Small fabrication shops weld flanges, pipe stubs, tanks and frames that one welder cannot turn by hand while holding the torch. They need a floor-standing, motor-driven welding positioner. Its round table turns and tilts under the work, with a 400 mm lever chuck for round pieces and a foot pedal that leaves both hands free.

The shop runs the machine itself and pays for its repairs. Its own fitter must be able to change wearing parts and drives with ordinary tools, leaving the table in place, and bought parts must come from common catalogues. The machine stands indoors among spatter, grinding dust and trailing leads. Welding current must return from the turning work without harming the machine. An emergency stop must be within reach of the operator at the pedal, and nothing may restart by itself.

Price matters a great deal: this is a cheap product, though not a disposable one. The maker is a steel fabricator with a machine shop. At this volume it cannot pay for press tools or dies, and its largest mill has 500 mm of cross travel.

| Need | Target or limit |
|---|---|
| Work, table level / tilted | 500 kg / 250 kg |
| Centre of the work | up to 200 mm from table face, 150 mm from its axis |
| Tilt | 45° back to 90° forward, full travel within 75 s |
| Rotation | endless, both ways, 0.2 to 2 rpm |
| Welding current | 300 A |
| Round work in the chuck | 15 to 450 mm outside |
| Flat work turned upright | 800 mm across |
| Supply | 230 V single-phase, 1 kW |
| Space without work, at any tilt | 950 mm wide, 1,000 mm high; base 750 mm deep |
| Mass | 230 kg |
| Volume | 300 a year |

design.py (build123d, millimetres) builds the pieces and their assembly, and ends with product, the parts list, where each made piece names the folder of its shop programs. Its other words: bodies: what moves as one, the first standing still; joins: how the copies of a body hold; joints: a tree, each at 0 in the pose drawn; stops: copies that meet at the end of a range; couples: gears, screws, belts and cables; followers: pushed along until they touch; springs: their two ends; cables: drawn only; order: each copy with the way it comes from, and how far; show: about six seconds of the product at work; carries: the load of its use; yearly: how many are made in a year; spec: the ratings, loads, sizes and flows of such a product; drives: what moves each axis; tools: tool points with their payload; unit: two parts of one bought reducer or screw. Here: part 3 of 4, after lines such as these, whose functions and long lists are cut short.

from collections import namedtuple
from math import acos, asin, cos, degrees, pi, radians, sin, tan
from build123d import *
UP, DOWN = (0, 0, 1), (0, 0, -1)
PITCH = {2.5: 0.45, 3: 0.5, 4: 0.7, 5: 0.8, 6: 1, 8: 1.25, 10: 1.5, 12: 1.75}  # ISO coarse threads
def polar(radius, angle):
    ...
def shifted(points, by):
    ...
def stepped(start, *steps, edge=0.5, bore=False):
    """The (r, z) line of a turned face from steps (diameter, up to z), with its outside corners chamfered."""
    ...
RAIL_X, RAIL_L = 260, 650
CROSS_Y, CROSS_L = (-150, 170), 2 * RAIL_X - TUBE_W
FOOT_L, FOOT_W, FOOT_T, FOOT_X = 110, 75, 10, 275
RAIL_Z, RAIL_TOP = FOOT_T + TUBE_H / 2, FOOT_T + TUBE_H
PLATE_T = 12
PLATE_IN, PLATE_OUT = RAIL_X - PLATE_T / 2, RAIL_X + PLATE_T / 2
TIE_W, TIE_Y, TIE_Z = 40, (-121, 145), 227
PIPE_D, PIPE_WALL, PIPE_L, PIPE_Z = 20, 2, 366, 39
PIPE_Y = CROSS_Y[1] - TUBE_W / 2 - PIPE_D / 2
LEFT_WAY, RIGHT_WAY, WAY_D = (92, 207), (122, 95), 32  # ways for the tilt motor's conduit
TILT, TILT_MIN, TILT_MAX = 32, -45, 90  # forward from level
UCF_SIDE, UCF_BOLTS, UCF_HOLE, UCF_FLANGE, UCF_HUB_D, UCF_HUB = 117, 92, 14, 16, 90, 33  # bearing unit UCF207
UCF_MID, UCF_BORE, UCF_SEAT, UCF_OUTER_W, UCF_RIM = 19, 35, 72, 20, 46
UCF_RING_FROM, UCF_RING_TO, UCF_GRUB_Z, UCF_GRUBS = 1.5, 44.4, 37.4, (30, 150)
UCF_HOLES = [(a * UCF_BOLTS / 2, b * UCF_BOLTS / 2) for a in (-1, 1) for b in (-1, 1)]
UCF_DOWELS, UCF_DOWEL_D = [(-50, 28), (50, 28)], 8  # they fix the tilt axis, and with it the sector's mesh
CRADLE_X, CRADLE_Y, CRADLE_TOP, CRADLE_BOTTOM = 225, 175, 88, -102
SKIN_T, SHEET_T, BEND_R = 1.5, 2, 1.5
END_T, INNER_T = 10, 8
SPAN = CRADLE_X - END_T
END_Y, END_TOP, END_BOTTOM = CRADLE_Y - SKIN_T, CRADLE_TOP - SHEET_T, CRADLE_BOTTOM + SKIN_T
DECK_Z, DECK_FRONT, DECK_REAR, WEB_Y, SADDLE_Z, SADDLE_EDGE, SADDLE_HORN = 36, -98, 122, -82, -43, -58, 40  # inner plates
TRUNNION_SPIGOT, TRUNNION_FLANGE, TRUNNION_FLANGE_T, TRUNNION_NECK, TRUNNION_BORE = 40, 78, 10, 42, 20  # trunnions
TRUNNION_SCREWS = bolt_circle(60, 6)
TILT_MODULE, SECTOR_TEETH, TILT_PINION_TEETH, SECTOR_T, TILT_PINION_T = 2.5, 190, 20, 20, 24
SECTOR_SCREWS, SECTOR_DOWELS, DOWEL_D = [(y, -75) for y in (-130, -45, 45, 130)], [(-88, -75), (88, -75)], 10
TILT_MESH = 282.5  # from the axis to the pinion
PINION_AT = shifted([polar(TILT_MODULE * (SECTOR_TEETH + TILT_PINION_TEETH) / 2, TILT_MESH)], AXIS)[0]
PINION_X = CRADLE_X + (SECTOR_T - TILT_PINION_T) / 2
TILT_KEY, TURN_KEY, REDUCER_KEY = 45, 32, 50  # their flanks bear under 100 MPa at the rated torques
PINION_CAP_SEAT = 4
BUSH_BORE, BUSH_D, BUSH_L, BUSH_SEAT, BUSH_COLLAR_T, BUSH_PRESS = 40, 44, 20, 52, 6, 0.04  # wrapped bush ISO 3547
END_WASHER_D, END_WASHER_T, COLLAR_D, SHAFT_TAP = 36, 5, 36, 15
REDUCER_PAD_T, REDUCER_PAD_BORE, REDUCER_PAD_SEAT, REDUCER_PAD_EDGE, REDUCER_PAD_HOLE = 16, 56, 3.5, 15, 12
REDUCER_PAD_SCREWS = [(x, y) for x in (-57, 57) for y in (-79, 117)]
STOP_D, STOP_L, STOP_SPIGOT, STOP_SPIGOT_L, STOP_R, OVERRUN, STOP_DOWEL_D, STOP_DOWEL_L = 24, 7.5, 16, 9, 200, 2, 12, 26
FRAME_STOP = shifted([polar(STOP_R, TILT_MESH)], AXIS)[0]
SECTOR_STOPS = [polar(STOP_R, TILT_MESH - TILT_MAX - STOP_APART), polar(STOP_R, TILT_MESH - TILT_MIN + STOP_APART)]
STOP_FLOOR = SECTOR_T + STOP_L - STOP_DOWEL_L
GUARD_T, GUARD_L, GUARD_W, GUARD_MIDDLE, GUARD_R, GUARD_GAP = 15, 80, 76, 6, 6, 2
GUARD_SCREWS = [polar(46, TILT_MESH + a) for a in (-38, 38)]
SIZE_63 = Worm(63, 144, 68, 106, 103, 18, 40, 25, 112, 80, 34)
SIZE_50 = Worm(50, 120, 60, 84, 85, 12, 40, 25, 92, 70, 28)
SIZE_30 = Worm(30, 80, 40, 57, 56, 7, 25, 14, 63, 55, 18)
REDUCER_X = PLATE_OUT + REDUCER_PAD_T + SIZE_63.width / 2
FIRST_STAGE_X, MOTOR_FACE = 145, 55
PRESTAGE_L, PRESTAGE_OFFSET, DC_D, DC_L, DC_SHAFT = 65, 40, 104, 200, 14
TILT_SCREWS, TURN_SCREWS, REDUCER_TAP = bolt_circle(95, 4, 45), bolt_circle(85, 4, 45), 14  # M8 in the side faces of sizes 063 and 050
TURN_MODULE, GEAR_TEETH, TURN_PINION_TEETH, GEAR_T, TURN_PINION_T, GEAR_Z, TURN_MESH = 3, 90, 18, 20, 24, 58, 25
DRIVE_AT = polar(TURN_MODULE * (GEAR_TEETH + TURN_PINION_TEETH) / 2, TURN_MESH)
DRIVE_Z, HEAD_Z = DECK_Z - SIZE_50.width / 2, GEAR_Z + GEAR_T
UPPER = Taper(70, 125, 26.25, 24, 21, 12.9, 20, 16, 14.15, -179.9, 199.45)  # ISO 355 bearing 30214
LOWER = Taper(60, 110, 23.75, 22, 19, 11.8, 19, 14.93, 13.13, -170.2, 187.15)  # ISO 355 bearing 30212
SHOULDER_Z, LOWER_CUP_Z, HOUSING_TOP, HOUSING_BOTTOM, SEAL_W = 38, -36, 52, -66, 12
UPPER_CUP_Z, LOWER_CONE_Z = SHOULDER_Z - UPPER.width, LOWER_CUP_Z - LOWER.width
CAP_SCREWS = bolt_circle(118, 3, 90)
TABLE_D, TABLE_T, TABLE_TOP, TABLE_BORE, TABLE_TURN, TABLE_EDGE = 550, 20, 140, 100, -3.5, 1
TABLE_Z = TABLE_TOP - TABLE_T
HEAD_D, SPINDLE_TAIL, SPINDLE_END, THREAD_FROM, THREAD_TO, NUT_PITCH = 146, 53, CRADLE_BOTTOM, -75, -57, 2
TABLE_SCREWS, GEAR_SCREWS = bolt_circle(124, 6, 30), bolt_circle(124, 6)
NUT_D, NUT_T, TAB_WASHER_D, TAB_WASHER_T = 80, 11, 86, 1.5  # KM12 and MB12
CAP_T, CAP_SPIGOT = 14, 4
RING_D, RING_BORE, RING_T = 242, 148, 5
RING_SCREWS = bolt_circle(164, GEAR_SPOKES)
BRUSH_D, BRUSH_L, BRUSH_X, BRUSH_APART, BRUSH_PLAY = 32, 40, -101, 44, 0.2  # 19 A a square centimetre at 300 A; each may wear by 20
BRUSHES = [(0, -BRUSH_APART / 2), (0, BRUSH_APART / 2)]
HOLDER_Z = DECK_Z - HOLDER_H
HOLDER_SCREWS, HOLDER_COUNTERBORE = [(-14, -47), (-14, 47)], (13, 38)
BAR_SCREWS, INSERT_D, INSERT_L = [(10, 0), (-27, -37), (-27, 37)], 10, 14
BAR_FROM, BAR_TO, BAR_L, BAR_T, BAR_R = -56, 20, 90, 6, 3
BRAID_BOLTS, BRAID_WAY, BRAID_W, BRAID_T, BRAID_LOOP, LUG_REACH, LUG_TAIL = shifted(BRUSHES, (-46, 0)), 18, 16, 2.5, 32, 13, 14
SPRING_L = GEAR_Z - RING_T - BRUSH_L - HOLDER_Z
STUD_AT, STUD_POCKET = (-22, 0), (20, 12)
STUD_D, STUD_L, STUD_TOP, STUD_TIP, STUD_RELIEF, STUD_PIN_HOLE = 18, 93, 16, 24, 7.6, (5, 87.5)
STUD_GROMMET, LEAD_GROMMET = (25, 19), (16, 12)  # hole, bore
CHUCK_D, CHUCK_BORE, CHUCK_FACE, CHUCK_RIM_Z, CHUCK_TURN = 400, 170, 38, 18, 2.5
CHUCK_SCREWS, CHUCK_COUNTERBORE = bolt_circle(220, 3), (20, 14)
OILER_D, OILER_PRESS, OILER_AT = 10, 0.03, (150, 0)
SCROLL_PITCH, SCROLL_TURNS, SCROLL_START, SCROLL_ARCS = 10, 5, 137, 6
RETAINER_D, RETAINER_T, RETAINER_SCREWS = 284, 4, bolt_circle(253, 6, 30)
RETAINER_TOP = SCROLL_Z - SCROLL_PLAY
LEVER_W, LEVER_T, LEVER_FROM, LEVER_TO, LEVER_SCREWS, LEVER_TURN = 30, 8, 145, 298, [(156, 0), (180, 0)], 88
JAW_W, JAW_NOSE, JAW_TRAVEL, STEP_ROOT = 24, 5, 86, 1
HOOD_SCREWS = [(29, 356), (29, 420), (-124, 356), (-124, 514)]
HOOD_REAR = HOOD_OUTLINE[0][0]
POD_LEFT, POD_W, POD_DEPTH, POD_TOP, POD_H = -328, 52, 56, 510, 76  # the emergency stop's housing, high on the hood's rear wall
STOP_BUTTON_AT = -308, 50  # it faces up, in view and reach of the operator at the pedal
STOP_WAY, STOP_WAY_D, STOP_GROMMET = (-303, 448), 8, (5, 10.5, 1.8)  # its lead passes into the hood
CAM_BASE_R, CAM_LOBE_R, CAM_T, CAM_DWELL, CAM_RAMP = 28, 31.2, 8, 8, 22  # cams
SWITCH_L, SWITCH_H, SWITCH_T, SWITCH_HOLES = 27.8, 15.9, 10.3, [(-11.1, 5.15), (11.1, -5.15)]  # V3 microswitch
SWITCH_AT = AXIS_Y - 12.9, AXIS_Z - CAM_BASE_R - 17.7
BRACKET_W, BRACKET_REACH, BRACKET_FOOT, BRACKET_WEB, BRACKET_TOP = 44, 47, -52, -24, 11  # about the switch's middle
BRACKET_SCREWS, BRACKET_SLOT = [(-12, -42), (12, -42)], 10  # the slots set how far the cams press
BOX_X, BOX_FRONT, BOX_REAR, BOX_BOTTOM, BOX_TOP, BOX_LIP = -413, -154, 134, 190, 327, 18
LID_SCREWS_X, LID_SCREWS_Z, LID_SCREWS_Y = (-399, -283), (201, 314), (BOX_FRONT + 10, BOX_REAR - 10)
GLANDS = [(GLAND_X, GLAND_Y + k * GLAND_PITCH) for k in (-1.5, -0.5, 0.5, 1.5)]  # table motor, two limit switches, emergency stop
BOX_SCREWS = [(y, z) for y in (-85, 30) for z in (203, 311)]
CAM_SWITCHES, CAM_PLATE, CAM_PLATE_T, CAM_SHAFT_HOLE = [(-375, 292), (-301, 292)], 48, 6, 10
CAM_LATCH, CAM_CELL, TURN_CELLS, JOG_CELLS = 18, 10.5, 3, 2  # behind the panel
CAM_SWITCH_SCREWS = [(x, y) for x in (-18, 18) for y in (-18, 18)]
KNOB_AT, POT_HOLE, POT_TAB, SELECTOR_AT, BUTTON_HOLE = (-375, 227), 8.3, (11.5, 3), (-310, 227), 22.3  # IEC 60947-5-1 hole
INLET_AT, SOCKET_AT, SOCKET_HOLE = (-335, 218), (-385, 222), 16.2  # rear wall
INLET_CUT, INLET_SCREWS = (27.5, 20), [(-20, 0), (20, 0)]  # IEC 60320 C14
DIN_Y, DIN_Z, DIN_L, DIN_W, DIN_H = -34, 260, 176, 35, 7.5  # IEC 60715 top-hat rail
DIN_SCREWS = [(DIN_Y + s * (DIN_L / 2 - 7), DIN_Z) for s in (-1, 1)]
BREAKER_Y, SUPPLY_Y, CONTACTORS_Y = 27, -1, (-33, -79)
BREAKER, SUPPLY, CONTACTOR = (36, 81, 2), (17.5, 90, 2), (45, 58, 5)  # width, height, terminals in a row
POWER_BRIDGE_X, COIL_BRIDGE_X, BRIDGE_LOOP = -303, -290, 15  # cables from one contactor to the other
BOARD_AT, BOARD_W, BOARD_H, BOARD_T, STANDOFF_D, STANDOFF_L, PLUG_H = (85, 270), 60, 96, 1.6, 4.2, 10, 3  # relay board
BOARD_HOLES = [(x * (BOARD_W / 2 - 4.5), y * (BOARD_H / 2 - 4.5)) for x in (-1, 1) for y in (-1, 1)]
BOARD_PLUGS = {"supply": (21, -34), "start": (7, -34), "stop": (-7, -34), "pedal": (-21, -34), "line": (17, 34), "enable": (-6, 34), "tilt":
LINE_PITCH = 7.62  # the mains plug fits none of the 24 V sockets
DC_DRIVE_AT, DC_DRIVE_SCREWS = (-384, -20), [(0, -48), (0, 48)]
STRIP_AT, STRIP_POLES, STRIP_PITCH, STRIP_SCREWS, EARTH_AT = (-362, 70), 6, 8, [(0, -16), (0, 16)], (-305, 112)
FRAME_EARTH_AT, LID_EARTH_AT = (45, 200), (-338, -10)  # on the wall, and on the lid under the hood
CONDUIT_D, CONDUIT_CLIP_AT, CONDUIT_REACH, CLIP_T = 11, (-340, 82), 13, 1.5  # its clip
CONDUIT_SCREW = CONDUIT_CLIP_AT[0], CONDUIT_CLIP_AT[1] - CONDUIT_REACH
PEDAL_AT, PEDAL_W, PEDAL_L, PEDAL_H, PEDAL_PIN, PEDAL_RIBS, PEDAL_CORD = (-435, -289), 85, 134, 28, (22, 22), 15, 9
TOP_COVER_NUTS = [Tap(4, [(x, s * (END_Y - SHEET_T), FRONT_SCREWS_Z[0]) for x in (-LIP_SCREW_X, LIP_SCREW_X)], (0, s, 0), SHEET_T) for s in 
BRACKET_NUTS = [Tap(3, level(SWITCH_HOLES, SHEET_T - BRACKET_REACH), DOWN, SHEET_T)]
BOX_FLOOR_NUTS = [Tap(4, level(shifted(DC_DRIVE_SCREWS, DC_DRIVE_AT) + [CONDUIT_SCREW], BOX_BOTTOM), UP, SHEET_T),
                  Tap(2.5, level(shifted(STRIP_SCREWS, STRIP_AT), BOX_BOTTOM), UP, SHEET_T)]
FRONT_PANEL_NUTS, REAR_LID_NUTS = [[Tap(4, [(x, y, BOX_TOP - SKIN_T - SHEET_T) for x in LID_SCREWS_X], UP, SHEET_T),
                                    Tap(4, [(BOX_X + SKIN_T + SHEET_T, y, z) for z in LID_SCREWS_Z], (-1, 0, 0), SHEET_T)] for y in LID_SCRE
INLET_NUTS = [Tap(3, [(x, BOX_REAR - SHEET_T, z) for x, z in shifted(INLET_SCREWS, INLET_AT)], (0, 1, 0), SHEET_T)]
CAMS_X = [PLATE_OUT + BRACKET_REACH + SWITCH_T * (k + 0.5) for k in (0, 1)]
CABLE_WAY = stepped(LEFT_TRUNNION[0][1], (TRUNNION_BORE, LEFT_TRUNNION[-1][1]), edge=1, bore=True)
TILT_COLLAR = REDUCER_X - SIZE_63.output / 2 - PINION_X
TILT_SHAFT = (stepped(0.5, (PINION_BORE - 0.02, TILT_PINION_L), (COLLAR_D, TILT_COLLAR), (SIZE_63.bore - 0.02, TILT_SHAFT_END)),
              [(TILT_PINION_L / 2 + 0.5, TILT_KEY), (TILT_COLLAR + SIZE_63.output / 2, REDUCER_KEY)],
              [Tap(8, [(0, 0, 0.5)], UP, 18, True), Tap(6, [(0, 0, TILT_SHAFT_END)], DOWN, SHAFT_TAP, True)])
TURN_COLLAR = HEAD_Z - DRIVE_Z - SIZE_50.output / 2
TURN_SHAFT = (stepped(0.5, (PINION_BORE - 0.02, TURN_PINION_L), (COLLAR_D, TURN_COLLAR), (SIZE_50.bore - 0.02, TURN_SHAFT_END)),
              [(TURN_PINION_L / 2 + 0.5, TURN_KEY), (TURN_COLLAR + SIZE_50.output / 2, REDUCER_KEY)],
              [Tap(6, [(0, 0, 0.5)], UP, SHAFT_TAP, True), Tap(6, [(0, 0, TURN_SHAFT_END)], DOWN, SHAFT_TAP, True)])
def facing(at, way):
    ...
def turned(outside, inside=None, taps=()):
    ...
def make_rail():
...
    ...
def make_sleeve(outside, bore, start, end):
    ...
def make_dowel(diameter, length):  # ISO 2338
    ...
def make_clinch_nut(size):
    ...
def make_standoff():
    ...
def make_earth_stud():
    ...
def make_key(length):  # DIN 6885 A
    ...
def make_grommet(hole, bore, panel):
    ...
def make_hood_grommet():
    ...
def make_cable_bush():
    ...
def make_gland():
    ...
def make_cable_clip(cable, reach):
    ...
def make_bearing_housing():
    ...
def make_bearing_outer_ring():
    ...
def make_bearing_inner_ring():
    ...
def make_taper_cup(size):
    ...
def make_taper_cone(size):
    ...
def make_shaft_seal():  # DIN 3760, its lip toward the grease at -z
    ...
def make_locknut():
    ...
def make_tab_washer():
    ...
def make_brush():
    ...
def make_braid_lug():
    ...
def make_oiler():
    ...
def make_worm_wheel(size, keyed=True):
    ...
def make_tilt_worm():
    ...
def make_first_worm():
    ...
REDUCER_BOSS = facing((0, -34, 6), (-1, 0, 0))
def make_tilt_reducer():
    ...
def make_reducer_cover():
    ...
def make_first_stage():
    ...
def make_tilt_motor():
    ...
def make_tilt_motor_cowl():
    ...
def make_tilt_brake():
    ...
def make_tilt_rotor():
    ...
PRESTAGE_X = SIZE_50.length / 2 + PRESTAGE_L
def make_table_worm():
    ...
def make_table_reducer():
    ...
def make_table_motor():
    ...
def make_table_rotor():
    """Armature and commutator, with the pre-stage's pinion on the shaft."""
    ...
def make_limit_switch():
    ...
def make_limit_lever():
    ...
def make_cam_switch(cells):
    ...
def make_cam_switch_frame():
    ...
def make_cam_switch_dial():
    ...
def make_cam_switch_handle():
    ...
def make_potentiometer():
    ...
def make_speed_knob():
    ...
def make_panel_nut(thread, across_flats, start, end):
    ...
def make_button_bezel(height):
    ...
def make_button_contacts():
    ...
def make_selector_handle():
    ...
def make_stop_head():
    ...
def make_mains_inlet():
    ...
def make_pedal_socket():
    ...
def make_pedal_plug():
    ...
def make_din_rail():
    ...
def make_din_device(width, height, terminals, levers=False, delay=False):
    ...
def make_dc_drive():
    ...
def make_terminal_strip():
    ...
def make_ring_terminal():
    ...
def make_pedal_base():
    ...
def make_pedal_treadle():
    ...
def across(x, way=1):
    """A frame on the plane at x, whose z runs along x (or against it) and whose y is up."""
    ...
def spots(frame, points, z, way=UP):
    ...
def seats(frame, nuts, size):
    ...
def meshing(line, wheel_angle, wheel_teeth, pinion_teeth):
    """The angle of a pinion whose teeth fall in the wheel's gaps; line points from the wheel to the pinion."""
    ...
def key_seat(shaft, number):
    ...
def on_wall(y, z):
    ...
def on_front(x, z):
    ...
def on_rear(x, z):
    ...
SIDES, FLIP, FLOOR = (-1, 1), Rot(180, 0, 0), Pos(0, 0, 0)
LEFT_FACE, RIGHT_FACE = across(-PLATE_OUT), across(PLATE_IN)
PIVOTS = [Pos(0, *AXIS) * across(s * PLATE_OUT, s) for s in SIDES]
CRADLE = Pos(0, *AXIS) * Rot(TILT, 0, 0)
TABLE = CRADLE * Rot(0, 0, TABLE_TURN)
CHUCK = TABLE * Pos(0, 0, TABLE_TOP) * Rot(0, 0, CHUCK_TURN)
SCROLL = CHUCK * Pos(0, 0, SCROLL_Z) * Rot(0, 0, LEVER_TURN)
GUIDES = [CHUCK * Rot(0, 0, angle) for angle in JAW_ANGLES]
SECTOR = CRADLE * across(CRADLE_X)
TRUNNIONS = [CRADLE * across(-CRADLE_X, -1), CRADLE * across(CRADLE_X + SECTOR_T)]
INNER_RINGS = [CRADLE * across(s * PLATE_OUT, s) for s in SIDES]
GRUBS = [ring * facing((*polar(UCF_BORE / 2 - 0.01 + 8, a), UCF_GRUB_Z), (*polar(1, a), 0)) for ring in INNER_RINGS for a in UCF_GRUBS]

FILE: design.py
CAMS = [CRADLE * across(-x - CAM_T / 2) * Rot(0, 0, 270 - end + side * CAM_DWELL) for x, end, side in zip(CAMS_X, (TILT_MAX, TILT_MIN), SIDES)]
BRACKET = LEFT_FACE * Pos(*SWITCH_AT)
SWITCHES = [BRACKET * Pos(0, 0, -BRACKET_REACH - SWITCH_T * k) for k in (1, 2)]
TILT_PINION = across(PINION_X) * Pos(*PINION_AT) * Rot(0, 0, meshing(TILT_MESH, TILT, SECTOR_TEETH, TILT_PINION_TEETH))
BUSH_HOUSING = across(PLATE_IN - BUSH_COLLAR_T) * Pos(*PINION_AT)
TILT_REDUCER = across(REDUCER_X) * Pos(*PINION_AT)
TILT_WORM = TILT_REDUCER * facing((0, SIZE_63.centres, 0), (1, 0, 0))
FIRST_STAGE = TILT_REDUCER * Plane((FIRST_STAGE_X, SIZE_63.centres, 0), x_dir=(0, -1, 0), z_dir=(-1, 0, 0)).location
FIRST_WORM = FIRST_STAGE * facing((0, SIZE_30.centres, 0), (1, 0, 0))
TILT_MOTOR = Pos((FIRST_STAGE * Pos(MOTOR_FACE, SIZE_30.centres, 0)).position)
TABLE_PINION = CRADLE * Pos(*DRIVE_AT, HEAD_Z) * Rot(0, 0, meshing(TURN_MESH, TABLE_TURN, GEAR_TEETH, TURN_PINION_TEETH)) * FLIP
TABLE_REDUCER = CRADLE * Pos(*DRIVE_AT, DRIVE_Z) * Rot(0, 180, 0)
TABLE_WORM = TABLE_REDUCER * facing((0, SIZE_50.centres, 0), (1, 0, 0))
TABLE_MOTOR = TABLE_REDUCER * Plane((PRESTAGE_X, SIZE_50.centres, PRESTAGE_OFFSET), x_dir=UP, z_dir=(-1, 0, 0)).location
SHAFT_ENDS = [TILT_PINION * Pos(0, 0, TILT_COLLAR + SIZE_63.output), TABLE_PINION * Pos(0, 0, TURN_COLLAR + SIZE_50.output), TABLE_PINION * FLIP]
HOLDER = CRADLE * Pos(BRUSH_X, 0, HOLDER_Z)
STUD = HOLDER * Pos(*STUD_AT, -BAR_T)
LUG = STUD * Pos(0, 0, -STUD_L) * FLIP
BRAID_LUGS = [HOLDER * Pos(*at, -BAR_T) * FLIP for at in BRAID_BOLTS]
FRONT_COVER, REAR_COVER = CRADLE * Plane.XZ.offset(END_Y).location, CRADLE * Plane.XZ.offset(-CRADLE_Y).location
BOX_FLOOR = Pos(0, 0, BOX_BOTTOM + SHEET_T)
EARTH, FRAME_EARTH, LID_EARTH = BOX_FLOOR * Pos(*EARTH_AT), on_wall(*FRAME_EARTH_AT) * Rot(0, 0, 180), Pos(*LID_EARTH_AT, PANEL_TOP) * Rot(0, 180, 0)
EARTH_LUGS = [EARTH * Pos(0, 0, 0.8 * k) * Rot(0, 0, 180 + 90 * k) for k in range(3)] + [FRAME_EARTH, LID_EARTH]
REDUCER_PAD = across(PLATE_OUT) * Pos(*PINION_AT)
GEAR_GUARDS = [across(PLATE_IN - GUARD_T * k) * Pos(*PINION_AT) for k in (1, 2)]
BOARD = on_wall(*BOARD_AT) * Pos(0, 0, STANDOFF_L - SHEET_T)
CAM_SWITCH_PLACES = CAM_SWITCH, JOG_SWITCH = [on_front(*at) for at in CAM_SWITCHES]
KNOB, SELECTOR, STOP_BUTTON, SOCKET = on_front(*KNOB_AT), on_front(*SELECTOR_AT), Pos(*STOP_BUTTON_AT, POD_TOP), on_rear(*SOCKET_AT)
STOP_LEAD = Plane((STOP_WAY[0], HOOD_REAR, STOP_WAY[1]), x_dir=(-1, 0, 0), z_dir=(0, 1, 0)).location
TURN_BACK, JOG_BACK = [BOX_FRONT + SHEET_T + CAM_LATCH + CAM_CELL * cells for cells in (TURN_CELLS, JOG_CELLS)]
PEDAL = Pos(*PEDAL_AT, 0)


# ---- Words for the product
def point(frame, *local):
    return [round(v, 3) for v in (frame * Pos(*local)).position] if local else point(frame, 0, 0, 0)


def heading(frame, *local):
    return [round(v, 5) for v in (frame * Pos(*(local or UP))).position - frame.position]


def copies(name, count=1, first=1):
    return [f"{name}-{k}" for k in range(first, first + count)]


def one(*names):
    return [f"{name}-1" for name in names]


def made(material, finish, *names, **words):
    return {name: {"folder": name.lower().replace(" ", "_"), "material": material, "finish": finish, **words} for name in names}


def standard(**sizes):
    return {name.replace("_", " "): {"bought": size} for name, size in sizes.items()}


def unit(bought, *parts):
    """parts: name, material, finish, grams and, if it has them, threads."""
    return {name: {"bought": bought, "material": material, "finish": finish, "grams": grams, **({"threads": threads} if threads else {})}
            for name, material, finish, grams, *threads in parts}


def thread(male, d, start, end, pitch=None):
    return {"male": male, "d": d, "pitch": pitch or PITCH[d], "from": list(start), "to": list(end)}


def side_threads(size, points):
    return [thread(False, 8, (x, y, -size.width / 2), (x, y, REDUCER_TAP - size.width / 2)) for x, y in points]


def cam_switch(bought, name):
    return unit(bought, (name, "PA6", PLASTIC, 80, *[thread(False, 4, (x, y, -SHEET_T), (x, y, -SHEET_T - 12)) for x, y in CAM_SWITCH_SCREWS]),
                (name + " frame", "ABS", PLASTIC, 9), (name + " dial", "aluminium 5052-H32", "#c9ccce paint", 4), (name + " handle", "PA6", PLASTIC, 10))


def joint(name, on, frame, at=(0, 0, 0), axis=UP, kind="hinge", moves=None, **words):
    return {"name": name, "type": kind, "on": on, "moves": moves or name, "at": point(frame, *at), "axis": heading(frame, *axis), **words}


def put(names, way=None, travel=60):
    return {"put": names, "from": list(way), "travel": travel} if way else {"put": names}


def aside(name, way, travel, *steps):
    return [{"group": name, "steps": list(steps)}, put(["@" + name], way, travel)]


def wire(d, finish, *corners, body=lambda p: "frame"):
    """A cable from corner to corner, bent to 3.3 diameters."""
    corners = [Vector(c) for c in corners]
    ways = [(b - a).normalized() for a, b in zip(corners, corners[1:])]
    marks = [(corners[0], ways[0])]
    for corner, before, after in zip(corners[1:], ways, ways[1:]):
        reach = max(3.3 * d * tan(radians(before.get_angle(after)) / 2), d)
        marks += [(corner - before * reach, before), (corner + after * reach, after)]
    marks.append((corners[-1], ways[-1]))
    return {"d": d, "finish": finish, "through": [[body(p), [round(v, 2) for v in p], [round(v, 4) for v in w]] for p, w in marks]}


def draped(d, finish, *marks):
    return {"d": d, "finish": finish, "through": [["frame", list(p), list(w)] for p, w in marks]}


def bridge(x, side, terminals):
    """From one contactor to the other, below or above them; terminals count from the middle of each row."""
    first, second = [y + k * CONTACTOR[0] / CONTACTOR[2] for y, k in zip(CONTACTORS_Y, terminals)]
    edge, loop = [DIN_Z + side * (CONTACTOR[1] / 2 + out) for out in (0, BRIDGE_LOOP)]
    return wire(4, GREY, (x, first, edge), (x, first, loop), (x, second, loop), (x, second, edge))


def lug(number, out=0):
    return point(EARTH_LUGS[number], 18 + out, 0, 2.45)


def plug(name, pin=0, out=PLUG_H):
    x, y = BOARD_PLUGS[name]
    return point(BOARD, x + LINE_PITCH / 2 * pin, y, BOARD_T + out)


if __name__ == "__main__":
    rail, cross_tube, tie_tube, foot, pad = make_rail(), make_cross_tube(), make_tie_tube(), make_foot(), make_pad()
    end_washer, limit_cam, lever, brush, brush_spring = make_end_washer(), make_limit_cam(), make_lever(), make_brush(), make_brush_spring()
    assembly = Compound(children=[
        *[Pos(s * FOOT_X, t * (RAIL_L - FOOT_W) / 2) * Rot(0, 0, 90 - 90 * s) * foot for s in SIDES for t in SIDES],  # Foot
        *[Pos(s * RAIL_X, 0) * pad for s in SIDES],  # Pad
        *[Pos(s * RAIL_X, 0, RAIL_Z) * Rot(0, 0, 90) * rail for s in SIDES],  # Rail
        *[Pos(0, y, RAIL_Z) * cross_tube for y in CROSS_Y],  # Cross tube
        *[Pos(0, y, TIE_Z) * tie_tube for y in TIE_Y],  # Tie tube
        Pos(0, PIPE_Y, PIPE_Z) * make_conduit_pipe(),  # Conduit pipe-1
        LEFT_FACE * make_left_plate(),  # Left plate-1
        RIGHT_FACE * make_right_plate(),  # Right plate-1
        RIGHT_FACE * Pos(*FRAME_STOP) * FLIP * make_stop_pin(),  # Stop pin-1
        *[at * make_gear_guard() for at in GEAR_GUARDS],  # Gear guard
        *[at * make_cap_screw(6, 40) for at in spots(GEAR_GUARDS[1], GUARD_SCREWS, 0, DOWN)],  # Gear guard screw
        *[at * make_dowel(UCF_DOWEL_D, PLATE_T + UCF_FLANGE) for side in PIVOTS for at in spots(side, UCF_DOWELS, -PLATE_T)],  # Pivot dowel
        *[at * make_bearing_housing() for at in PIVOTS],  # Pivot housing
        *[at * make_bearing_outer_ring() for at in PIVOTS],  # Pivot outer ring
        *[at * make_bearing_inner_ring() for at in INNER_RINGS],  # Pivot inner ring
        *[at * make_set_screw(8, 8) for at in GRUBS],  # Pivot grub screw
        *[at * make_washer(12) for side in PIVOTS for at in spots(side, UCF_HOLES, UCF_FLANGE)],  # Pivot washer
        *[at * make_cap_screw(12, 30) for side in PIVOTS for at in spots(side, UCF_HOLES, UCF_FLANGE + WASHER[12][2])],  # Pivot screw

        CRADLE * across(-CRADLE_X) * make_left_end(),  # Left end-1
        CRADLE * across(SPAN) * make_right_end(),  # Right end-1
        CRADLE * Pos(0, 0, DECK_Z) * make_deck(),  # Deck-1
        CRADLE * Pos(0, WEB_Y + INNER_T / 2, (DECK_Z + SADDLE_Z + INNER_T) / 2) * Rot(90, 0, 0) * make_web(),  # Web-1
        CRADLE * Pos(0, 0, SADDLE_Z) * make_saddle(),  # Saddle-1
        CRADLE * make_spindle_housing(),  # Spindle housing-1
        CRADLE * make_top_cover(),  # Top cover-1
        *[at * make_clinch_nut(4) for at in seats(CRADLE, TOP_COVER_NUTS, 4)],  # Cover nut
        FRONT_COVER * make_front_cover(),  # Front cover-1
        CRADLE * make_rear_cover(),  # Rear cover-1
        *[at * make_pan_screw(4, 8) for at in spots(CRADLE, TOP_SCREWS, CRADLE_TOP)],  # Top cover screw
        *[at * make_pan_screw(4, 8) for at in spots(FRONT_COVER, FRONT_SCREWS, SKIN_T)],  # Front cover screw
        *[at * make_pan_screw(4, 8) for at in spots(REAR_COVER, REAR_SCREWS, 0, DOWN)],  # Rear cover screw
        *[at * make_pan_screw(4, 8) for at in spots(CRADLE, UNDER_SCREWS, CRADLE_BOTTOM, DOWN)],  # Under cover screw
        TRUNNIONS[0] * make_left_trunnion(),  # Left trunnion-1
        TRUNNIONS[0] * Pos(0, 0, CABLE_WAY[0][1]) * make_cable_bush(),  # Cable bush-1
        TRUNNIONS[1] * make_right_trunnion(),  # Right trunnion-1
        *[at * make_cap_screw(8, 20) for at in spots(TRUNNIONS[0], TRUNNION_SCREWS, TRUNNION_FLANGE_T)],  # Left trunnion screw
        *[at * make_cap_screw(8, 40) for at in spots(TRUNNIONS[1], TRUNNION_SCREWS, TRUNNION_FLANGE_T)],  # Right trunnion screw
        SECTOR * make_sector(),  # Sector-1
        *[at * make_cap_screw(10, 20) for at in spots(SECTOR, SECTOR_SCREWS, SECTOR_T - COUNTERBORE[10][1])],  # Sector screw
        *[at * make_dowel(DOWEL_D, END_T + SECTOR_T) for at in spots(SECTOR, SECTOR_DOWELS, -END_T)],  # Sector dowel
        *[at * make_dowel(STOP_DOWEL_D, STOP_DOWEL_L) for at in spots(SECTOR, SECTOR_STOPS, STOP_FLOOR)],  # Stop dowel

        BUSH_HOUSING * make_bush_housing(),  # Bush housing-1
        BUSH_HOUSING * make_sleeve(BUSH_D + BUSH_PRESS, BUSH_BORE, 1, 1 + BUSH_L),  # Bush-1
        TILT_PINION * make_tilt_shaft(),  # Tilt shaft-1
        TILT_PINION * make_tilt_pinion(),  # Tilt pinion-1
        TILT_PINION * FLIP * make_pinion_cap(),  # Pinion cap-1
        TILT_PINION * FLIP * Pos(0, 0, PINION_CAP_SEAT) * make_washer(8),  # Pinion washer-1
        TILT_PINION * FLIP * Pos(0, 0, PINION_CAP_SEAT + WASHER[8][2]) * make_cap_screw(8, 20),  # Pinion screw-1
        TILT_PINION * key_seat(TILT_SHAFT, 0) * make_key(TILT_KEY),  # Pinion key-1
        TABLE_PINION * key_seat(TURN_SHAFT, 0) * make_key(TURN_KEY),  # Table pinion key-1
        *[at * key_seat(shaft, 1) * make_key(REDUCER_KEY) for at, shaft in ((TILT_PINION, TILT_SHAFT), (TABLE_PINION, TURN_SHAFT))],  # Reducer key
        *[at * end_washer for at in SHAFT_ENDS],  # End washer
        *[at * Pos(0, 0, END_WASHER_T) * make_countersunk_screw(6, 16) for at in SHAFT_ENDS],  # Shaft screw
        TILT_REDUCER * make_tilt_reducer(),  # Tilt reducer-1
        TILT_REDUCER * REDUCER_BOSS * Pos(0, 0, SIZE_63.length / 2 - 8) * make_reducer_cover(),  # Reducer cover-1
        TILT_PINION * Pos(0, 0, REDUCER_X - PINION_X) * make_worm_wheel(SIZE_63),  # Tilt wheel-1
        TILT_WORM * make_tilt_worm(),  # Tilt worm-1
        FIRST_STAGE * make_first_stage(),  # First stage-1
        FIRST_STAGE * make_worm_wheel(SIZE_30, keyed=False),  # First wheel-1
        FIRST_WORM * make_first_worm(),  # First worm-1
        TILT_MOTOR * make_tilt_motor(),  # Tilt motor-1
        TILT_MOTOR * make_tilt_motor_cowl(),  # Tilt motor cowl-1
        TILT_MOTOR * make_tilt_brake(),  # Tilt brake-1
        TILT_MOTOR * make_tilt_rotor(),  # Tilt rotor-1
        REDUCER_PAD * make_reducer_pad(),  # Reducer pad-1
        *[at * make_cap_screw(8, 20) for at in spots(REDUCER_PAD, TILT_SCREWS, COUNTERBORE[8][1], DOWN)],  # Tilt reducer screw
        *[at * make_washer(10) for at in spots(REDUCER_PAD, REDUCER_PAD_SCREWS, REDUCER_PAD_T)],  # Reducer pad washer
        *[at * make_cap_screw(10, 30) for at in spots(REDUCER_PAD, REDUCER_PAD_SCREWS, REDUCER_PAD_T + WASHER[10][2])],  # Reducer pad screw

        TABLE_REDUCER * make_table_reducer(),  # Table reducer-1
        TABLE_PINION * Pos(0, 0, HEAD_Z - DRIVE_Z) * make_worm_wheel(SIZE_50),  # Table wheel-1
        TABLE_WORM * make_table_worm(),  # Table worm-1
        TABLE_MOTOR * make_table_motor(),  # Table motor-1
        TABLE_MOTOR * make_table_rotor(),  # Table rotor-1
        *[at * make_hex_screw(8, 20) for at in spots(CRADLE, shifted(TURN_SCREWS, DRIVE_AT), DECK_Z + INNER_T)],  # Table reducer screw
        TABLE_PINION * make_table_shaft(),  # Table shaft-1
        TABLE_PINION * make_table_pinion(),  # Table pinion-1
        CRADLE * Pos(0, 0, UPPER_CUP_Z) * make_taper_cup(UPPER),  # Upper cup-1
        TABLE * Pos(0, 0, UPPER_CUP_Z) * make_taper_cone(UPPER),  # Upper cone-1
        CRADLE * Pos(0, 0, LOWER_CUP_Z) * FLIP * make_taper_cup(LOWER),  # Lower cup-1
        TABLE * Pos(0, 0, LOWER_CUP_Z) * FLIP * make_taper_cone(LOWER),  # Lower cone-1
        CRADLE * Pos(0, 0, HOUSING_TOP) * make_shaft_seal(),  # Spindle seal-1
        TABLE * make_spindle(),  # Spindle-1
        TABLE * Pos(0, 0, LOWER_CONE_Z - TAB_WASHER_T) * make_tab_washer(),  # Tab washer-1
        TABLE * Pos(0, 0, LOWER_CONE_Z - TAB_WASHER_T - NUT_T) * make_locknut(),  # Locknut-1
        CRADLE * Pos(0, 0, HOUSING_BOTTOM) * make_spindle_cap(),  # Spindle cap-1
        *[at * make_cap_screw(4, 20) for at in spots(CRADLE, CAP_SCREWS, HOUSING_BOTTOM - CAP_T, DOWN)],  # Spindle cap screw
        TABLE * Pos(0, 0, GEAR_Z) * make_table_gear(),  # Table gear-1
        *[at * make_cap_screw(8, 25) for at in spots(TABLE, GEAR_SCREWS, GEAR_Z + COUNTERBORE[8][1], DOWN)],  # Gear screw
        TABLE * Pos(0, 0, GEAR_Z - RING_T) * make_contact_ring(),  # Contact ring-1
        *[at * make_cap_screw(5, 25) for at in spots(TABLE, RING_SCREWS, HEAD_Z)],  # Contact ring screw
        TABLE * Pos(0, 0, TABLE_Z) * make_table(),  # Table-1
        *[at * make_cap_screw(10, 25) for at in spots(TABLE, TABLE_SCREWS, TABLE_TOP - COUNTERBORE[10][1])],  # Table screw

        HOLDER * make_brush_holder(),  # Brush holder-1
        *[at * make_washer(6) for at in spots(HOLDER, HOLDER_SCREWS, HOLDER_COUNTERBORE[1], DOWN)],  # Holder washer
        *[at * make_cap_screw(6, 25) for at in spots(HOLDER, HOLDER_SCREWS, HOLDER_COUNTERBORE[1] - WASHER[6][2], DOWN)],  # Holder screw
        *[at * make_sleeve(INSERT_D, 6, -INSERT_L, 0) for at in spots(HOLDER, BAR_SCREWS, 0, DOWN)],  # Holder insert
        HOLDER * Pos(0, 0, -BAR_T) * make_brush_bar(),  # Brush bar-1
        *[at * make_washer(6) for at in spots(HOLDER, BAR_SCREWS, -BAR_T, DOWN)],  # Brush bar washer
        *[at * make_cap_screw(6, 20) for at in spots(HOLDER, BAR_SCREWS, -BAR_T - WASHER[6][2], DOWN)],  # Brush bar screw
        *[at * brush_spring for at in spots(HOLDER, BRUSHES, 0)],  # Brush spring
        *[at * brush for at in spots(HOLDER, BRUSHES, SPRING_L)],  # Brush
        *[at * make_hex_screw(8, 20) for at in spots(HOLDER, BRAID_BOLTS, 0)],  # Braid bolt
        *[at * make_braid_lug() for at in BRAID_LUGS],  # Braid lug
        *[at * Pos(0, 0, BRAID_T) * make_spring_washer() for at in BRAID_LUGS],  # Braid washer
        *[at * Pos(0, 0, BRAID_T + SPRING_WASHER[2]) * make_nut(8) for at in BRAID_LUGS],  # Braid nut
        STUD * make_return_stud(),  # Return stud-1
        STUD * Pos(0, 0, BAR_T) * make_nut(10),  # Stud nut-1

        CRADLE * Pos(BRUSH_X + STUD_AT[0], 0, CRADLE_BOTTOM) * FLIP * make_grommet(*STUD_GROMMET, SKIN_T),  # Stud grommet-1
        *[LUG * Pos(0, 0, k * WASHER[10][2]) * make_washer(10) for k in (0, 1)],  # Lug washer
        LUG * Pos(0, 0, 2 * WASHER[10][2]) * make_nut(10),  # Lug nut-1

        CHUCK * make_chuck_body(),  # Chuck body-1
        *[at * make_cap_screw(10, 40) for at in spots(CHUCK, CHUCK_SCREWS, CHUCK_FACE - CHUCK_COUNTERBORE[1])],  # Chuck screw
        CHUCK * Pos(*OILER_AT, CHUCK_FACE) * make_oiler(),  # Oiler-1
        SCROLL * make_scroll(),  # Scroll-1
        CHUCK * Pos(0, 0, RETAINER_TOP - RETAINER_T) * make_retainer(),  # Retainer-1
        *[at * make_cap_screw(5, 12) for at in spots(CHUCK, RETAINER_SCREWS, RETAINER_TOP - RETAINER_T, DOWN)],  # Retainer screw
        *[SCROLL * Pos(0, 0, -LEVER_T) * Rot(0, 0, a) * lever for a in (0, 180)],  # Lever
        *[at * make_countersunk_screw(6, 14) for a in (0, 180) for at in spots(SCROLL * Rot(0, 0, a), LEVER_SCREWS, -LEVER_T, DOWN)],  # Lever screw
        GUIDES[0] * make_first_jaw(),  # First jaw-1
        GUIDES[1] * make_second_jaw(),  # Second jaw-1
        GUIDES[2] * make_third_jaw(),  # Third jaw-1

        *[at * limit_cam for at in CAMS],  # Limit cam
        *[at * facing((-UCF_BORE / 2 + 0.01 - 10, 0, CAM_T / 2), (-1, 0, 0)) * make_set_screw(5, 10) for at in CAMS],  # Cam grub screw
        BRACKET * make_switch_bracket(),  # Switch bracket-1
        *[at * make_clinch_nut(3) for at in seats(BRACKET, BRACKET_NUTS, 3)],  # Bracket nut
        *[at * make_washer(5) for at in spots(BRACKET, BRACKET_SCREWS, -SHEET_T, DOWN)],  # Bracket washer
        *[at * make_cap_screw(5, 12) for at in spots(BRACKET, BRACKET_SCREWS, -SHEET_T - WASHER[5][2], DOWN)],  # Bracket screw
        *[at * make_limit_switch() for at in SWITCHES],  # Limit switch
        *[at * make_limit_lever() for at in SWITCHES],  # Limit lever
        *[at * make_pan_screw(3, 25) for at in spots(SWITCHES[1], SWITCH_HOLES, 0, DOWN)],  # Limit switch screw
        LEFT_FACE * make_hood(),  # Hood-1
        LEFT_FACE * make_hood_face(),  # Hood face-1
        FLOOR * make_stop_pod(),  # Stop pod-1
        STOP_LEAD * make_hood_grommet(),  # Hood grommet-1
        *[at * make_washer(6) for at in spots(LEFT_FACE, HOOD_SCREWS, -SKIN_T, DOWN)],  # Hood washer
        *[at * make_cap_screw(6, 12) for at in spots(LEFT_FACE, HOOD_SCREWS, -SKIN_T - WASHER[6][2], DOWN)],  # Hood screw

        FLOOR * make_box_body(),  # Box body-1
        FLOOR * make_front_panel(),  # Front panel-1
        FLOOR * make_rear_panel(),  # Rear panel-1
        FLOOR * make_box_lid(),  # Box lid-1
        *[at * make_clinch_nut(4) for at in seats(FLOOR, FRONT_PANEL_NUTS + REAR_LID_NUTS, 4)],  # Lid nut
        *[at * make_clinch_nut(3) for at in seats(FLOOR, INLET_NUTS, 3)],  # Inlet nut
        *[at * make_clinch_nut(4) for at in seats(FLOOR, BOX_FLOOR_NUTS, 4)],  # Floor nut
        *[at * make_clinch_nut(2.5) for at in seats(FLOOR, BOX_FLOOR_NUTS, 2.5)],  # Terminal strip nut
        *[at * make_cap_screw(6, 12) for at in spots(LEFT_FACE, BOX_SCREWS, -SHEET_T, DOWN)],  # Box screw
        *[Pos(x, y, BOX_TOP) * make_pan_screw(4, 8) for x in LID_SCREWS_X for y in LID_SCREWS_Y],  # Lid top screw
        *[facing((BOX_X, y, z), (-1, 0, 0)) * make_pan_screw(4, 8) for y in LID_SCREWS_Y for z in LID_SCREWS_Z],  # Lid side screw
        *[Pos(*at, PANEL_TOP) * make_gland() for at in GLANDS],  # Gland
        *[Pos(*at, PANEL_TOP) * make_panel_nut(12, 18, -SHEET_T - 5, -SHEET_T) for at in GLANDS],  # Gland nut
        on_wall(*LEFT_WAY) * make_grommet(*LEAD_GROMMET, SHEET_T),  # Conduit grommet-1
        BOX_FLOOR * Pos(*CONDUIT_CLIP_AT) * Rot(0, 0, -90) * make_cable_clip(CONDUIT_D, CONDUIT_REACH),  # Conduit clip-1
        BOX_FLOOR * Pos(*CONDUIT_SCREW, 2 * CLIP_T) * make_pan_screw(4, 8),  # Conduit clip screw-1
        on_wall(DIN_Y, DIN_Z) * make_din_rail(),  # Mounting rail-1
        *[on_wall(*at) * Pos(0, 0, 1) * make_pan_screw(5, 12) for at in DIN_SCREWS],  # Mounting rail screw
        on_wall(BREAKER_Y, DIN_Z) * make_din_device(*BREAKER, levers=True),  # Breaker-1
        on_wall(SUPPLY_Y, DIN_Z) * make_din_device(*SUPPLY),  # Power supply-1
        *[on_wall(y, DIN_Z) * make_din_device(*CONTACTOR, delay=True) for y in CONTACTORS_Y],  # Contactor
        *[at * make_standoff() for at in spots(BOARD, BOARD_HOLES, -STANDOFF_L)],  # Standoff
        BOARD * make_relay_board(),  # Relay board-1
        *[at * make_pan_screw(3, 6) for at in spots(BOARD, BOARD_HOLES, BOARD_T)],  # Board screw
        BOX_FLOOR * Pos(*DC_DRIVE_AT) * make_dc_drive(),  # Motor drive-1
        *[at * make_pan_screw(4, 8) for at in spots(BOX_FLOOR, shifted(DC_DRIVE_SCREWS, DC_DRIVE_AT), 3)],  # Motor drive screw
        BOX_FLOOR * Pos(*STRIP_AT) * make_terminal_strip(),  # Terminal strip-1
        *[at * make_pan_screw(2.5, 6) for at in spots(BOX_FLOOR, shifted(STRIP_SCREWS, STRIP_AT), 2.5)],  # Terminal strip screw
        *[at * make_earth_stud() for at in (EARTH * Pos(0, 0, -SHEET_T), LID_EARTH * Pos(0, 0, -SKIN_T))],  # Earth stud
        *[at * make_ring_terminal() for at in EARTH_LUGS],  # Earth terminal
        *[at * Pos(0, 0, 0.8) * make_nut(4) for at in (EARTH_LUGS[2], LID_EARTH)],  # Earth nut
        FRAME_EARTH * Pos(0, 0, 0.8) * make_pan_screw(4, 12),  # Earth screw-1
        CAM_SWITCH * make_cam_switch(TURN_CELLS),  # Cam switch-1
        CAM_SWITCH * make_cam_switch_frame(),  # Cam switch frame-1
        CAM_SWITCH * make_cam_switch_dial(),  # Cam switch dial-1
        CAM_SWITCH * make_cam_switch_handle(),  # Cam switch handle-1
        JOG_SWITCH * make_cam_switch(JOG_CELLS),  # Jog switch-1
        JOG_SWITCH * make_cam_switch_frame(),  # Jog switch frame-1
        JOG_SWITCH * make_cam_switch_dial(),  # Jog switch dial-1
        JOG_SWITCH * make_cam_switch_handle(),  # Jog switch handle-1
        *[at * make_countersunk_screw(4, 16) for place in CAM_SWITCH_PLACES for at in spots(place, CAM_SWITCH_SCREWS, CAM_PLATE_T - 1)],  # Cam switch screw
        KNOB * make_potentiometer(),  # Potentiometer-1
        KNOB * make_panel_nut(8, 11, 0, 2.5),  # Potentiometer nut-1
        KNOB * make_speed_knob(),  # Speed knob-1
        KNOB * turned(stepped(17, (15, 18.3), edge=0.3)),  # Knob cap-1
        SELECTOR * make_button_bezel(9),  # Selector bezel-1
        SELECTOR * make_panel_nut(22, 26, -SHEET_T - 5, -SHEET_T),  # Selector nut-1
        SELECTOR * make_button_contacts(),  # Selector contacts-1
        SELECTOR * Rot(0, 0, 45) * make_selector_handle(),  # Selector handle-1
        STOP_BUTTON * make_button_bezel(11),  # Stop button collar-1
        STOP_BUTTON * make_panel_nut(22, 26, -SHEET_T - 5, -SHEET_T),  # Stop button nut-1
        STOP_BUTTON * make_button_contacts(),  # Stop button contacts-1
        STOP_BUTTON * make_stop_head(),  # Stop button head-1
        on_rear(*INLET_AT) * make_mains_inlet(),  # Mains inlet-1
        *[at * make_pan_screw(3, 8) for at in spots(on_rear(*INLET_AT), INLET_SCREWS, 3)],  # Inlet screw
        SOCKET * make_pedal_socket(),  # Pedal socket-1
        SOCKET * make_panel_nut(16, 18, 0, 2),  # Pedal socket nut-1
        SOCKET * make_pedal_plug(),  # Pedal plug-1
        PEDAL * make_pedal_base(),  # Pedal base-1
        PEDAL * make_pedal_treadle(),  # Pedal treadle-1
    ])

BLUE, BLACK, STEEL, PLASTIC, GREY = "#1fa6e0 paint", "blackened steel", "bright steel", "black plastic", "grey plastic"
MILD, SHEET, C45 = "mild steel S235", "steel DC01", "steel C45"
EAST, WEST, NORTH, SOUTH = (1, 0, 0), (-1, 0, 0), (0, 1, 0), (0, -1, 0)
OVER, UNDER, BEHIND, BEFORE = heading(CRADLE), heading(CRADLE, *DOWN), heading(CRADLE, *NORTH), heading(CRADLE, *SOUTH)
JAWS = one("First jaw", "Second jaw", "Third jaw")
TILT_GEARMOTOR = one("Tilt reducer", "Reducer cover", "Tilt wheel", "Tilt worm", "First stage", "First wheel", "First worm", "Tilt motor", "Tilt motor cowl",
                     "Tilt brake", "Tilt rotor")
TABLE_GEARMOTOR = one("Table reducer", "Table wheel", "Table worm", "Table motor", "Table rotor")
BROWN_WIRE, BLUE_WIRE, EARTH_WIRE, LEAD = "brown plastic", "blue plastic", "green plastic", "black rubber"
CLINCHED = {"Top cover": copies("Cover nut", 4), "Switch bracket": copies("Bracket nut", 2), "Front panel": copies("Lid nut", 4), "Box lid": ["Earth stud-2"],
            "Rear panel": copies("Lid nut", 4, 5) + copies("Inlet nut", 2),
            "Box body": copies("Standoff", 4) + one("Earth stud") + copies("Floor nut", 3) + copies("Terminal strip nut", 2)}
SCROLL_RANGE = 360 * JAW_TRAVEL / SCROLL_PITCH

product = {
    "name": "Two-axis welding positioner, 500 kg, with lever chuck and foot pedal",
    "yearly": 300,
    "pieces": {
        **made(MILD, BLUE, "Foot", "Pad", "Rail", "Cross tube", "Tie tube", "Conduit pipe", "Left plate", "Right plate", "Reducer pad", "Stop pin", "Gear guard",
               "Left end", "Right end", "Deck", "Web", "Saddle"),
        **made("structural steel S355", BLUE, "Spindle housing"),
        **made(SHEET, BLUE, "Top cover", "Front cover", "Rear cover", "Hood", "Hood face", "Stop pod", "Box body", "Front panel", "Rear panel", "Box lid"),
        **made(SHEET, "zinc steel", "Switch bracket"),
        **made(C45, STEEL, "Tilt shaft", "Table shaft", "Table gear", "Scroll"),
        **made(C45, BLACK, "Spindle", threads=[thread(True, LOWER.bore, (0, 0, THREAD_FROM), (0, 0, THREAD_TO), NUT_PITCH)]),
        **made(C45, BLACK, "Left trunnion", "Right trunnion", "Sector", "Tilt pinion", "Table pinion", "Pinion cap", "Bush housing", "End washer",
               "First jaw", "Second jaw", "Third jaw"),
        **made("structural steel S355", BLACK, "Table"),
        **made(MILD, BLACK, "Retainer", "Lever", "Limit cam"),
        **made("cast iron", "#226e56 paint", "Chuck body", inside="cast iron"),
        **made("aluminium 6061-T6", "aluminium", "Spindle cap"),
        **made("copper", "copper", "Contact ring", "Brush bar"),
        **made("phenolic laminate", "brown plastic", "Brush holder"),
        **made("brass C360", "brass", "Return stud", threads=[thread(True, 10, (0, 0, 3), (0, 0, STUD_TOP)), thread(True, 10, (0, 0, -STUD_L - 3), (0, 0, -STUD_L - STUD_TIP))]),
        **made("spring steel", STEEL, "Brush spring"),
        **made("FR4", "green plastic", "Relay board"),
        # Screws in what turns, and the stud's nut, are set in thread-locking compound, which is not drawn
        **standard(Pivot_grub_screw="ISO4026 M8x8", Pivot_washer="ISO7089 M12", Top_cover_screw="ISO7045 M4x8",
                   Front_cover_screw="ISO7045 M4x8", Rear_cover_screw="ISO7045 M4x8", Under_cover_screw="ISO7045 M4x8", Left_trunnion_screw="ISO4762 M8x20",
                   Right_trunnion_screw="ISO4762 M8x40", Sector_screw="ISO4762 M10x20", Sector_dowel="ISO2338 10x30", Pinion_washer="ISO7089 M8",
                   Pinion_screw="ISO4762 M8x20", Shaft_screw="ISO10642 M6x16", Tilt_reducer_screw="ISO4762 M8x20", Table_reducer_screw="ISO4017 M8x20",
                   Spindle_cap_screw="ISO4762 M4x20", Gear_screw="ISO4762 M8x25", Contact_ring_screw="ISO4762 M5x25", Table_screw="ISO4762 M10x25",
                   Holder_washer="ISO7089 M6", Holder_screw="ISO4762 M6x25", Brush_bar_washer="ISO7089 M6", Brush_bar_screw="ISO4762 M6x20", Stud_nut="ISO4032 M10",
                   Braid_bolt="ISO4017 M8x20", Braid_nut="ISO4032 M8", Pivot_dowel="ISO2338 8x28", Gland="GLAND M12",
                   Chuck_screw="ISO4762 M10x40", Retainer_screw="ISO4762 M5x12", Lever_screw="ISO10642 M6x14", Stop_dowel="ISO2338 12x26",
                   Cam_grub_screw="ISO4026 M5x10", Bracket_screw="ISO4762 M5x12", Limit_switch_screw="ISO7045 M3x25", Hood_washer="ISO7089 M6",
                   Box_screw="ISO4762 M6x12", Lid_top_screw="ISO7045 M4x8", Lid_side_screw="ISO7045 M4x8",
                   Mounting_rail_screw="ISO7045 M5x12", Standoff="STANDOFF M3x10", Board_screw="ISO7045 M3x6", Motor_drive_screw="ISO7045 M4x8",
                   Terminal_strip_screw="ISO7045 M2.5x6", Earth_stud="STUD M4x10", Earth_nut="ISO4032 M4", Cam_switch_screw="ISO10642 M4x16", Inlet_screw="ISO7045 M3x8",
                   Conduit_clip_screw="ISO7045 M4x8", Earth_screw="ISO7045 M4x12", Bracket_washer="ISO7089 M5",
                   Reducer_pad_washer="ISO7089 M10", Reducer_pad_screw="ISO4762 M10x30", Gear_guard_screw="ISO4762 M6x40", Cover_nut="CLINCH M4", Lid_nut="CLINCH M4", Floor_nut="CLINCH M4",
                   Bracket_nut="CLINCH M3", Inlet_nut="CLINCH M3", Terminal_strip_nut="CLINCH M2.5"),
        **{name: {"bought": size, "finish": "brass"} for name, size in (("Lug washer", "ISO7089 M10"), ("Lug nut", "ISO4032 M10"))},
        **{name: {"bought": size, "finish": "zinc steel"} for name, size in (("Hood screw", "ISO4762 M6x12"), ("Pivot screw", "ISO4762 M12x30"))},
        **unit("square-flanged ball bearing unit UCF207", ("Pivot housing", "cast iron", "dark grey paint", 1020), ("Pivot outer ring", "bearing steel 100Cr6", STEEL, 264),
               ("Pivot inner ring", "bearing steel 100Cr6", STEEL, 216,
                *[thread(False, 8, (*polar(UCF_RIM / 2, a), UCF_GRUB_Z), (*polar(UCF_BORE / 2, a), UCF_GRUB_Z)) for a in UCF_GRUBS])),
        **unit("taper roller bearing 30214, 70 x 125 x 26.25", ("Upper cup", "bearing steel 100Cr6", "ground steel", 412), ("Upper cone", "bearing steel 100Cr6", "ground steel", 838)),
        **unit("taper roller bearing 30212, 60 x 110 x 23.75", ("Lower cup", "bearing steel 100Cr6", "ground steel", 290), ("Lower cone", "bearing steel 100Cr6", "ground steel", 590)),
        **unit("rotary shaft seal 100 x 125 x 12, type A, nbr", ("Spindle seal", "rubber NBR", "black rubber", 100)),
        **unit("bearing locknut KM12, M60 x 2", ("Locknut", C45, STEEL, 174, thread(False, LOWER.bore, (0, 0, 0), (0, 0, NUT_T), NUT_PITCH))),
        **unit("lock washer MB12", ("Tab washer", SHEET, STEEL, 25)),
        **unit("ISO 3547 PTFE-lined plain bush, 40 x 44 x 20", ("Bush", "mild steel strip with sintered bronze and PTFE lining", "tin-plated steel", 40)),
        **unit("parallel key DIN6885 A 8 x 7 x 45, steel C45", ("Pinion key", C45, STEEL, 19)),
        **unit("parallel key DIN6885 A 8 x 7 x 32, steel C45", ("Table pinion key", C45, STEEL, 13)),
        **unit("parallel key DIN6885 A 8 x 7 x 50, steel C45", ("Reducer key", C45, STEEL, 21)),
        **unit("press-in ball oiler 10 mm", ("Oiler", "brass C360", "brass", 3)),
        **unit("copper-graphite carbon brush 32 x 40 with flat braid, 150 A", ("Brush", "copper graphite", "dark grey", 165)),
        **unit("angled copper lug M8 for a flat braid, 35 mm2", ("Braid lug", "copper", "tin", 11)),
        **unit("spring lock washer M8, DIN 127 B", ("Braid washer", "spring steel", "zinc steel", 1.9)),
        **unit("threaded insert M6 x 14, outside M10", ("Holder insert", "brass C360", "brass", 5,
                                                         thread(True, INSERT_D, (0, 0, 0), (0, 0, -INSERT_L)), thread(False, 6, (0, 0, 0), (0, 0, -INSERT_L)))),
        **unit("double worm reducer 030/063, 375:1, with capacitor-start brake motor 230 V 120 W 1350 rpm, spring brake 2 N m, thermal cut-out",
               ("Tilt reducer", "aluminium A380", "silver paint", 3300, *side_threads(SIZE_63, TILT_SCREWS)),
               ("Reducer cover", "PA6", PLASTIC, 15), ("Tilt wheel", "phosphor bronze", BLACK, 2100),
               ("Tilt worm", "case-hardening steel 16MnCr5", STEEL, 700), ("First stage", "aluminium A380", "silver paint", 830), ("First wheel", "phosphor bronze", BLACK, 280),
               ("First worm", "case-hardening steel 16MnCr5", STEEL, 110), ("Tilt motor", "aluminium A380", "silver paint", 2900),
               ("Tilt motor cowl", SHEET, "silver paint", 200), ("Tilt brake", MILD, BLACK, 800), ("Tilt rotor", C45, STEEL, 1300)),
        **unit("helical worm reducer 050, 150:1, with permanent-magnet motor 180 V DC 400 W 1500 rpm",
               ("Table reducer", "aluminium A380", "silver paint", 2800, *side_threads(SIZE_50, TURN_SCREWS)),
               ("Table wheel", "phosphor bronze", BLACK, 1250), ("Table worm", "case-hardening steel 16MnCr5", STEEL, 750),
               ("Table motor", MILD, "black paint", 3900), ("Table rotor", C45, STEEL, 2600)),
        **unit("V3 limit microswitch with roller lever, 10 A 250 V", ("Limit switch", "PBT-GF30", PLASTIC, 6.1), ("Limit lever", "stainless steel 304", "stainless steel", 0.84)),
        **cam_switch("reversing cam switch LW26, 1-0-2, 3-pole with one pole early-break and late-make, 20 A 440 V", "Cam switch"),
        **cam_switch("cam switch LW26, 1-0-2 with spring return to 0, 2-pole, 20 A 440 V", "Jog switch"),  # the table tilts only while it is held
        **unit("rotary potentiometer 24 mm, 10k linear, M8, with knob", ("Potentiometer", SHEET, "zinc steel", 20, thread(True, 8, (0, 0, -1), (0, 0, 6), 0.75)),
               ("Potentiometer nut", "brass C360", "nickel", 1.5, thread(False, 8, (0, 0, 0), (0, 0, 2.5), 0.75)), ("Speed knob", "bakelite", PLASTIC, 10),
               ("Knob cap", "aluminium 5052-H32", "aluminium", 0.6)),
        **unit("22 mm selector switch off-on-start with metal bezel, spring return from start, 1 NO + 1 NC, 3 A 240 V",
               ("Selector bezel", "zinc", "chrome", 20, thread(True, 22, (0, 0, -2), (0, 0, -12), 1.5)),
               ("Selector nut", "PA6", GREY, 2.5, thread(False, 22, (0, 0, -2), (0, 0, -7), 1.5)), ("Selector contacts", "PA6", GREY, 20), ("Selector handle", "PA6", PLASTIC, 7)),
        **unit("22 mm emergency stop mushroom button, latching, 1 NC, 3 A 240 V",
               ("Stop button collar", "PA6", "yellow plastic", 14, thread(True, 22, (0, 0, -2), (0, 0, -12), 1.5)),
               ("Stop button nut", "PA6", GREY, 4, thread(False, 22, (0, 0, -2), (0, 0, -7), 1.5)), ("Stop button contacts", "PA6", GREY, 17),
               ("Stop button head", "PA6", "red plastic", 14)),
        **unit("2-pin round panel socket M16 x 1, 125 V 7 A", ("Pedal socket", "zinc", "nickel", 12, thread(True, 16, (0, 0, -2), (0, 0, 9.5), 1)),
               ("Pedal socket nut", "brass C360", "nickel", 1.4, thread(False, 16, (0, 0, 0), (0, 0, 2), 1))),
        **unit("2-pin round cable plug M16 x 1, 125 V 7 A", ("Pedal plug", "zinc", "nickel", 23, thread(False, 16, (0, 0, 2.5), (0, 0, 9.5), 1))),
        **unit("foot switch, momentary, 15 A 250 V, 85 x 134", ("Pedal base", "ABS", PLASTIC, 168), ("Pedal treadle", "ABS", PLASTIC, 46)),
        **unit("IEC 60320 C14 mains inlet with screw flange, 250 V 10 A", ("Mains inlet", "PA6", PLASTIC, 12)),
        **unit("top-hat rail 35 x 7.5 x 176", ("Mounting rail", SHEET, "zinc steel", 60)),
        **unit("miniature circuit breaker, 2-pole, C10, 230 V", ("Breaker", "PA6", "white plastic", 220)),
        **unit("rail power supply 230 V to 24 V DC 15 W", ("Power supply", "PC", "dark grey plastic", 78)),
        **unit("mini contactor 9 A, 3 NO + 1 NC, coil 24 V DC 3 W with diode, with on-delay head set to 0.5 s", ("Contactor", "PA6", GREY, 265)),
        **unit("thyristor DC motor drive 230 V to 180 V DC, 4 A, with armature fuse, current limit set to 1.7 A and isolated speed and enable inputs",
               ("Motor drive", "aluminium 5052-H32", "aluminium", 340)),
        **unit("terminal strip 6 poles, two bridged for earth, 2.5 mm2, 10 A", ("Terminal strip", "PA6", "white plastic", 12)),
        **unit("insulated ring lug M4 for 2.5 mm2", ("Earth terminal", "copper", "tin", 0.8)),
        **unit("nylon locknut M12 x 1.5", ("Gland nut", "PA6", GREY, 1, thread(False, 12, (0, 0, -SHEET_T), (0, 0, -SHEET_T - 5), 1.5))),
        **unit("nylon P-clip for an 11 mm cable, M4", ("Conduit clip", "PA6", PLASTIC, 1.4)),
        **unit("rubber push-in cable bush for a 20 mm tube, bore 7", ("Cable bush", "rubber", "black rubber", 4.5)),
        **unit("rubber grommet for a 25 mm hole, 25 x 19, 1.5 mm panel", ("Stud grommet", "rubber", "black rubber", 3)),
        **unit("rubber grommet for a 16 mm hole, 16 x 12, 2 mm panel", ("Conduit grommet", "rubber", "black rubber", 1.4)),
        **unit("rubber grommet for an 8 mm hole, 8 x 5, 1.5 mm panel", ("Hood grommet", "rubber", "black rubber", 0.3)),
    },
    "bodies": {
        "frame": one("Left plate"),
        "cradle": one("Left end", "Right end", "Deck", "Web", "Saddle", "Spindle housing", "Top cover", "Front cover", "Rear cover", "Left trunnion", "Right trunnion",
                      "Sector", "Table reducer", "Table motor", "Upper cup", "Lower cup", "Spindle seal", "Spindle cap", "Brush holder", "Brush bar", "Return stud",
                      "Stud nut", "Stud grommet", "Lug nut", "Cable bush")
        + [c for name, count in {"Pivot inner ring": 2, "Pivot grub screw": 4, "Top cover screw": 4, "Front cover screw": 7, "Rear cover screw": 6, "Under cover screw": 4,
                                 "Left trunnion screw": 6, "Right trunnion screw": 6, "Sector screw": 4, "Sector dowel": 2, "Table reducer screw": 4, "Spindle cap screw": 3,
                                 "Holder washer": 2, "Holder screw": 2, "Holder insert": 3, "Brush bar washer": 3, "Brush bar screw": 3, "Brush spring": 2, "Brush": 2,
                                 "Braid bolt": 2, "Braid lug": 2, "Braid washer": 2, "Braid nut": 2, "Lug washer": 2, "Limit cam": 2,
                                 "Cam grub screw": 2, "Stop dowel": 2, "Cover nut": 4}.items() for c in copies(name, count)],
        "table": one("Spindle", "Upper cone", "Lower cone", "Tab washer", "Locknut", "Table gear", "Contact ring", "Table", "Chuck body", "Oiler", "Retainer")
        + copies("Gear screw", 6) + copies("Contact ring screw", 6) + copies("Table screw", 6) + copies("Chuck screw", 3) + copies("Retainer screw", 6),
        "tilt pinion": one("Tilt shaft", "Tilt pinion", "Pinion cap", "Pinion washer", "Pinion screw", "Pinion key", "Reducer key", "End washer", "Shaft screw", "Tilt wheel"),
        "tilt worm": one("Tilt worm", "First wheel"),
        "tilt rotor": one("First worm", "Tilt rotor"),
        "table pinion": one("Table shaft", "Table pinion", "Table pinion key", "Table wheel") + ["Reducer key-2"] + copies("End washer", 2, 2) + copies("Shaft screw", 2, 2),
        "table worm": one("Table worm"),
        "table rotor": one("Table rotor"),
        "scroll": one("Scroll") + copies("Lever", 2) + copies("Lever screw", 4),
        **{f"jaw {k}": [JAWS[k - 1]] for k in (1, 2, 3)},
        **{f"limit lever {k}": [f"Limit lever-{k}"] for k in (1, 2)},
        "rotation switch": one("Cam switch handle"), "tilt switch": one("Jog switch handle"), "speed knob": one("Speed knob", "Knob cap"),
        "start selector": one("Selector handle"), "stop button": one("Stop button head"), "pedal": one("Pedal treadle"),
    },
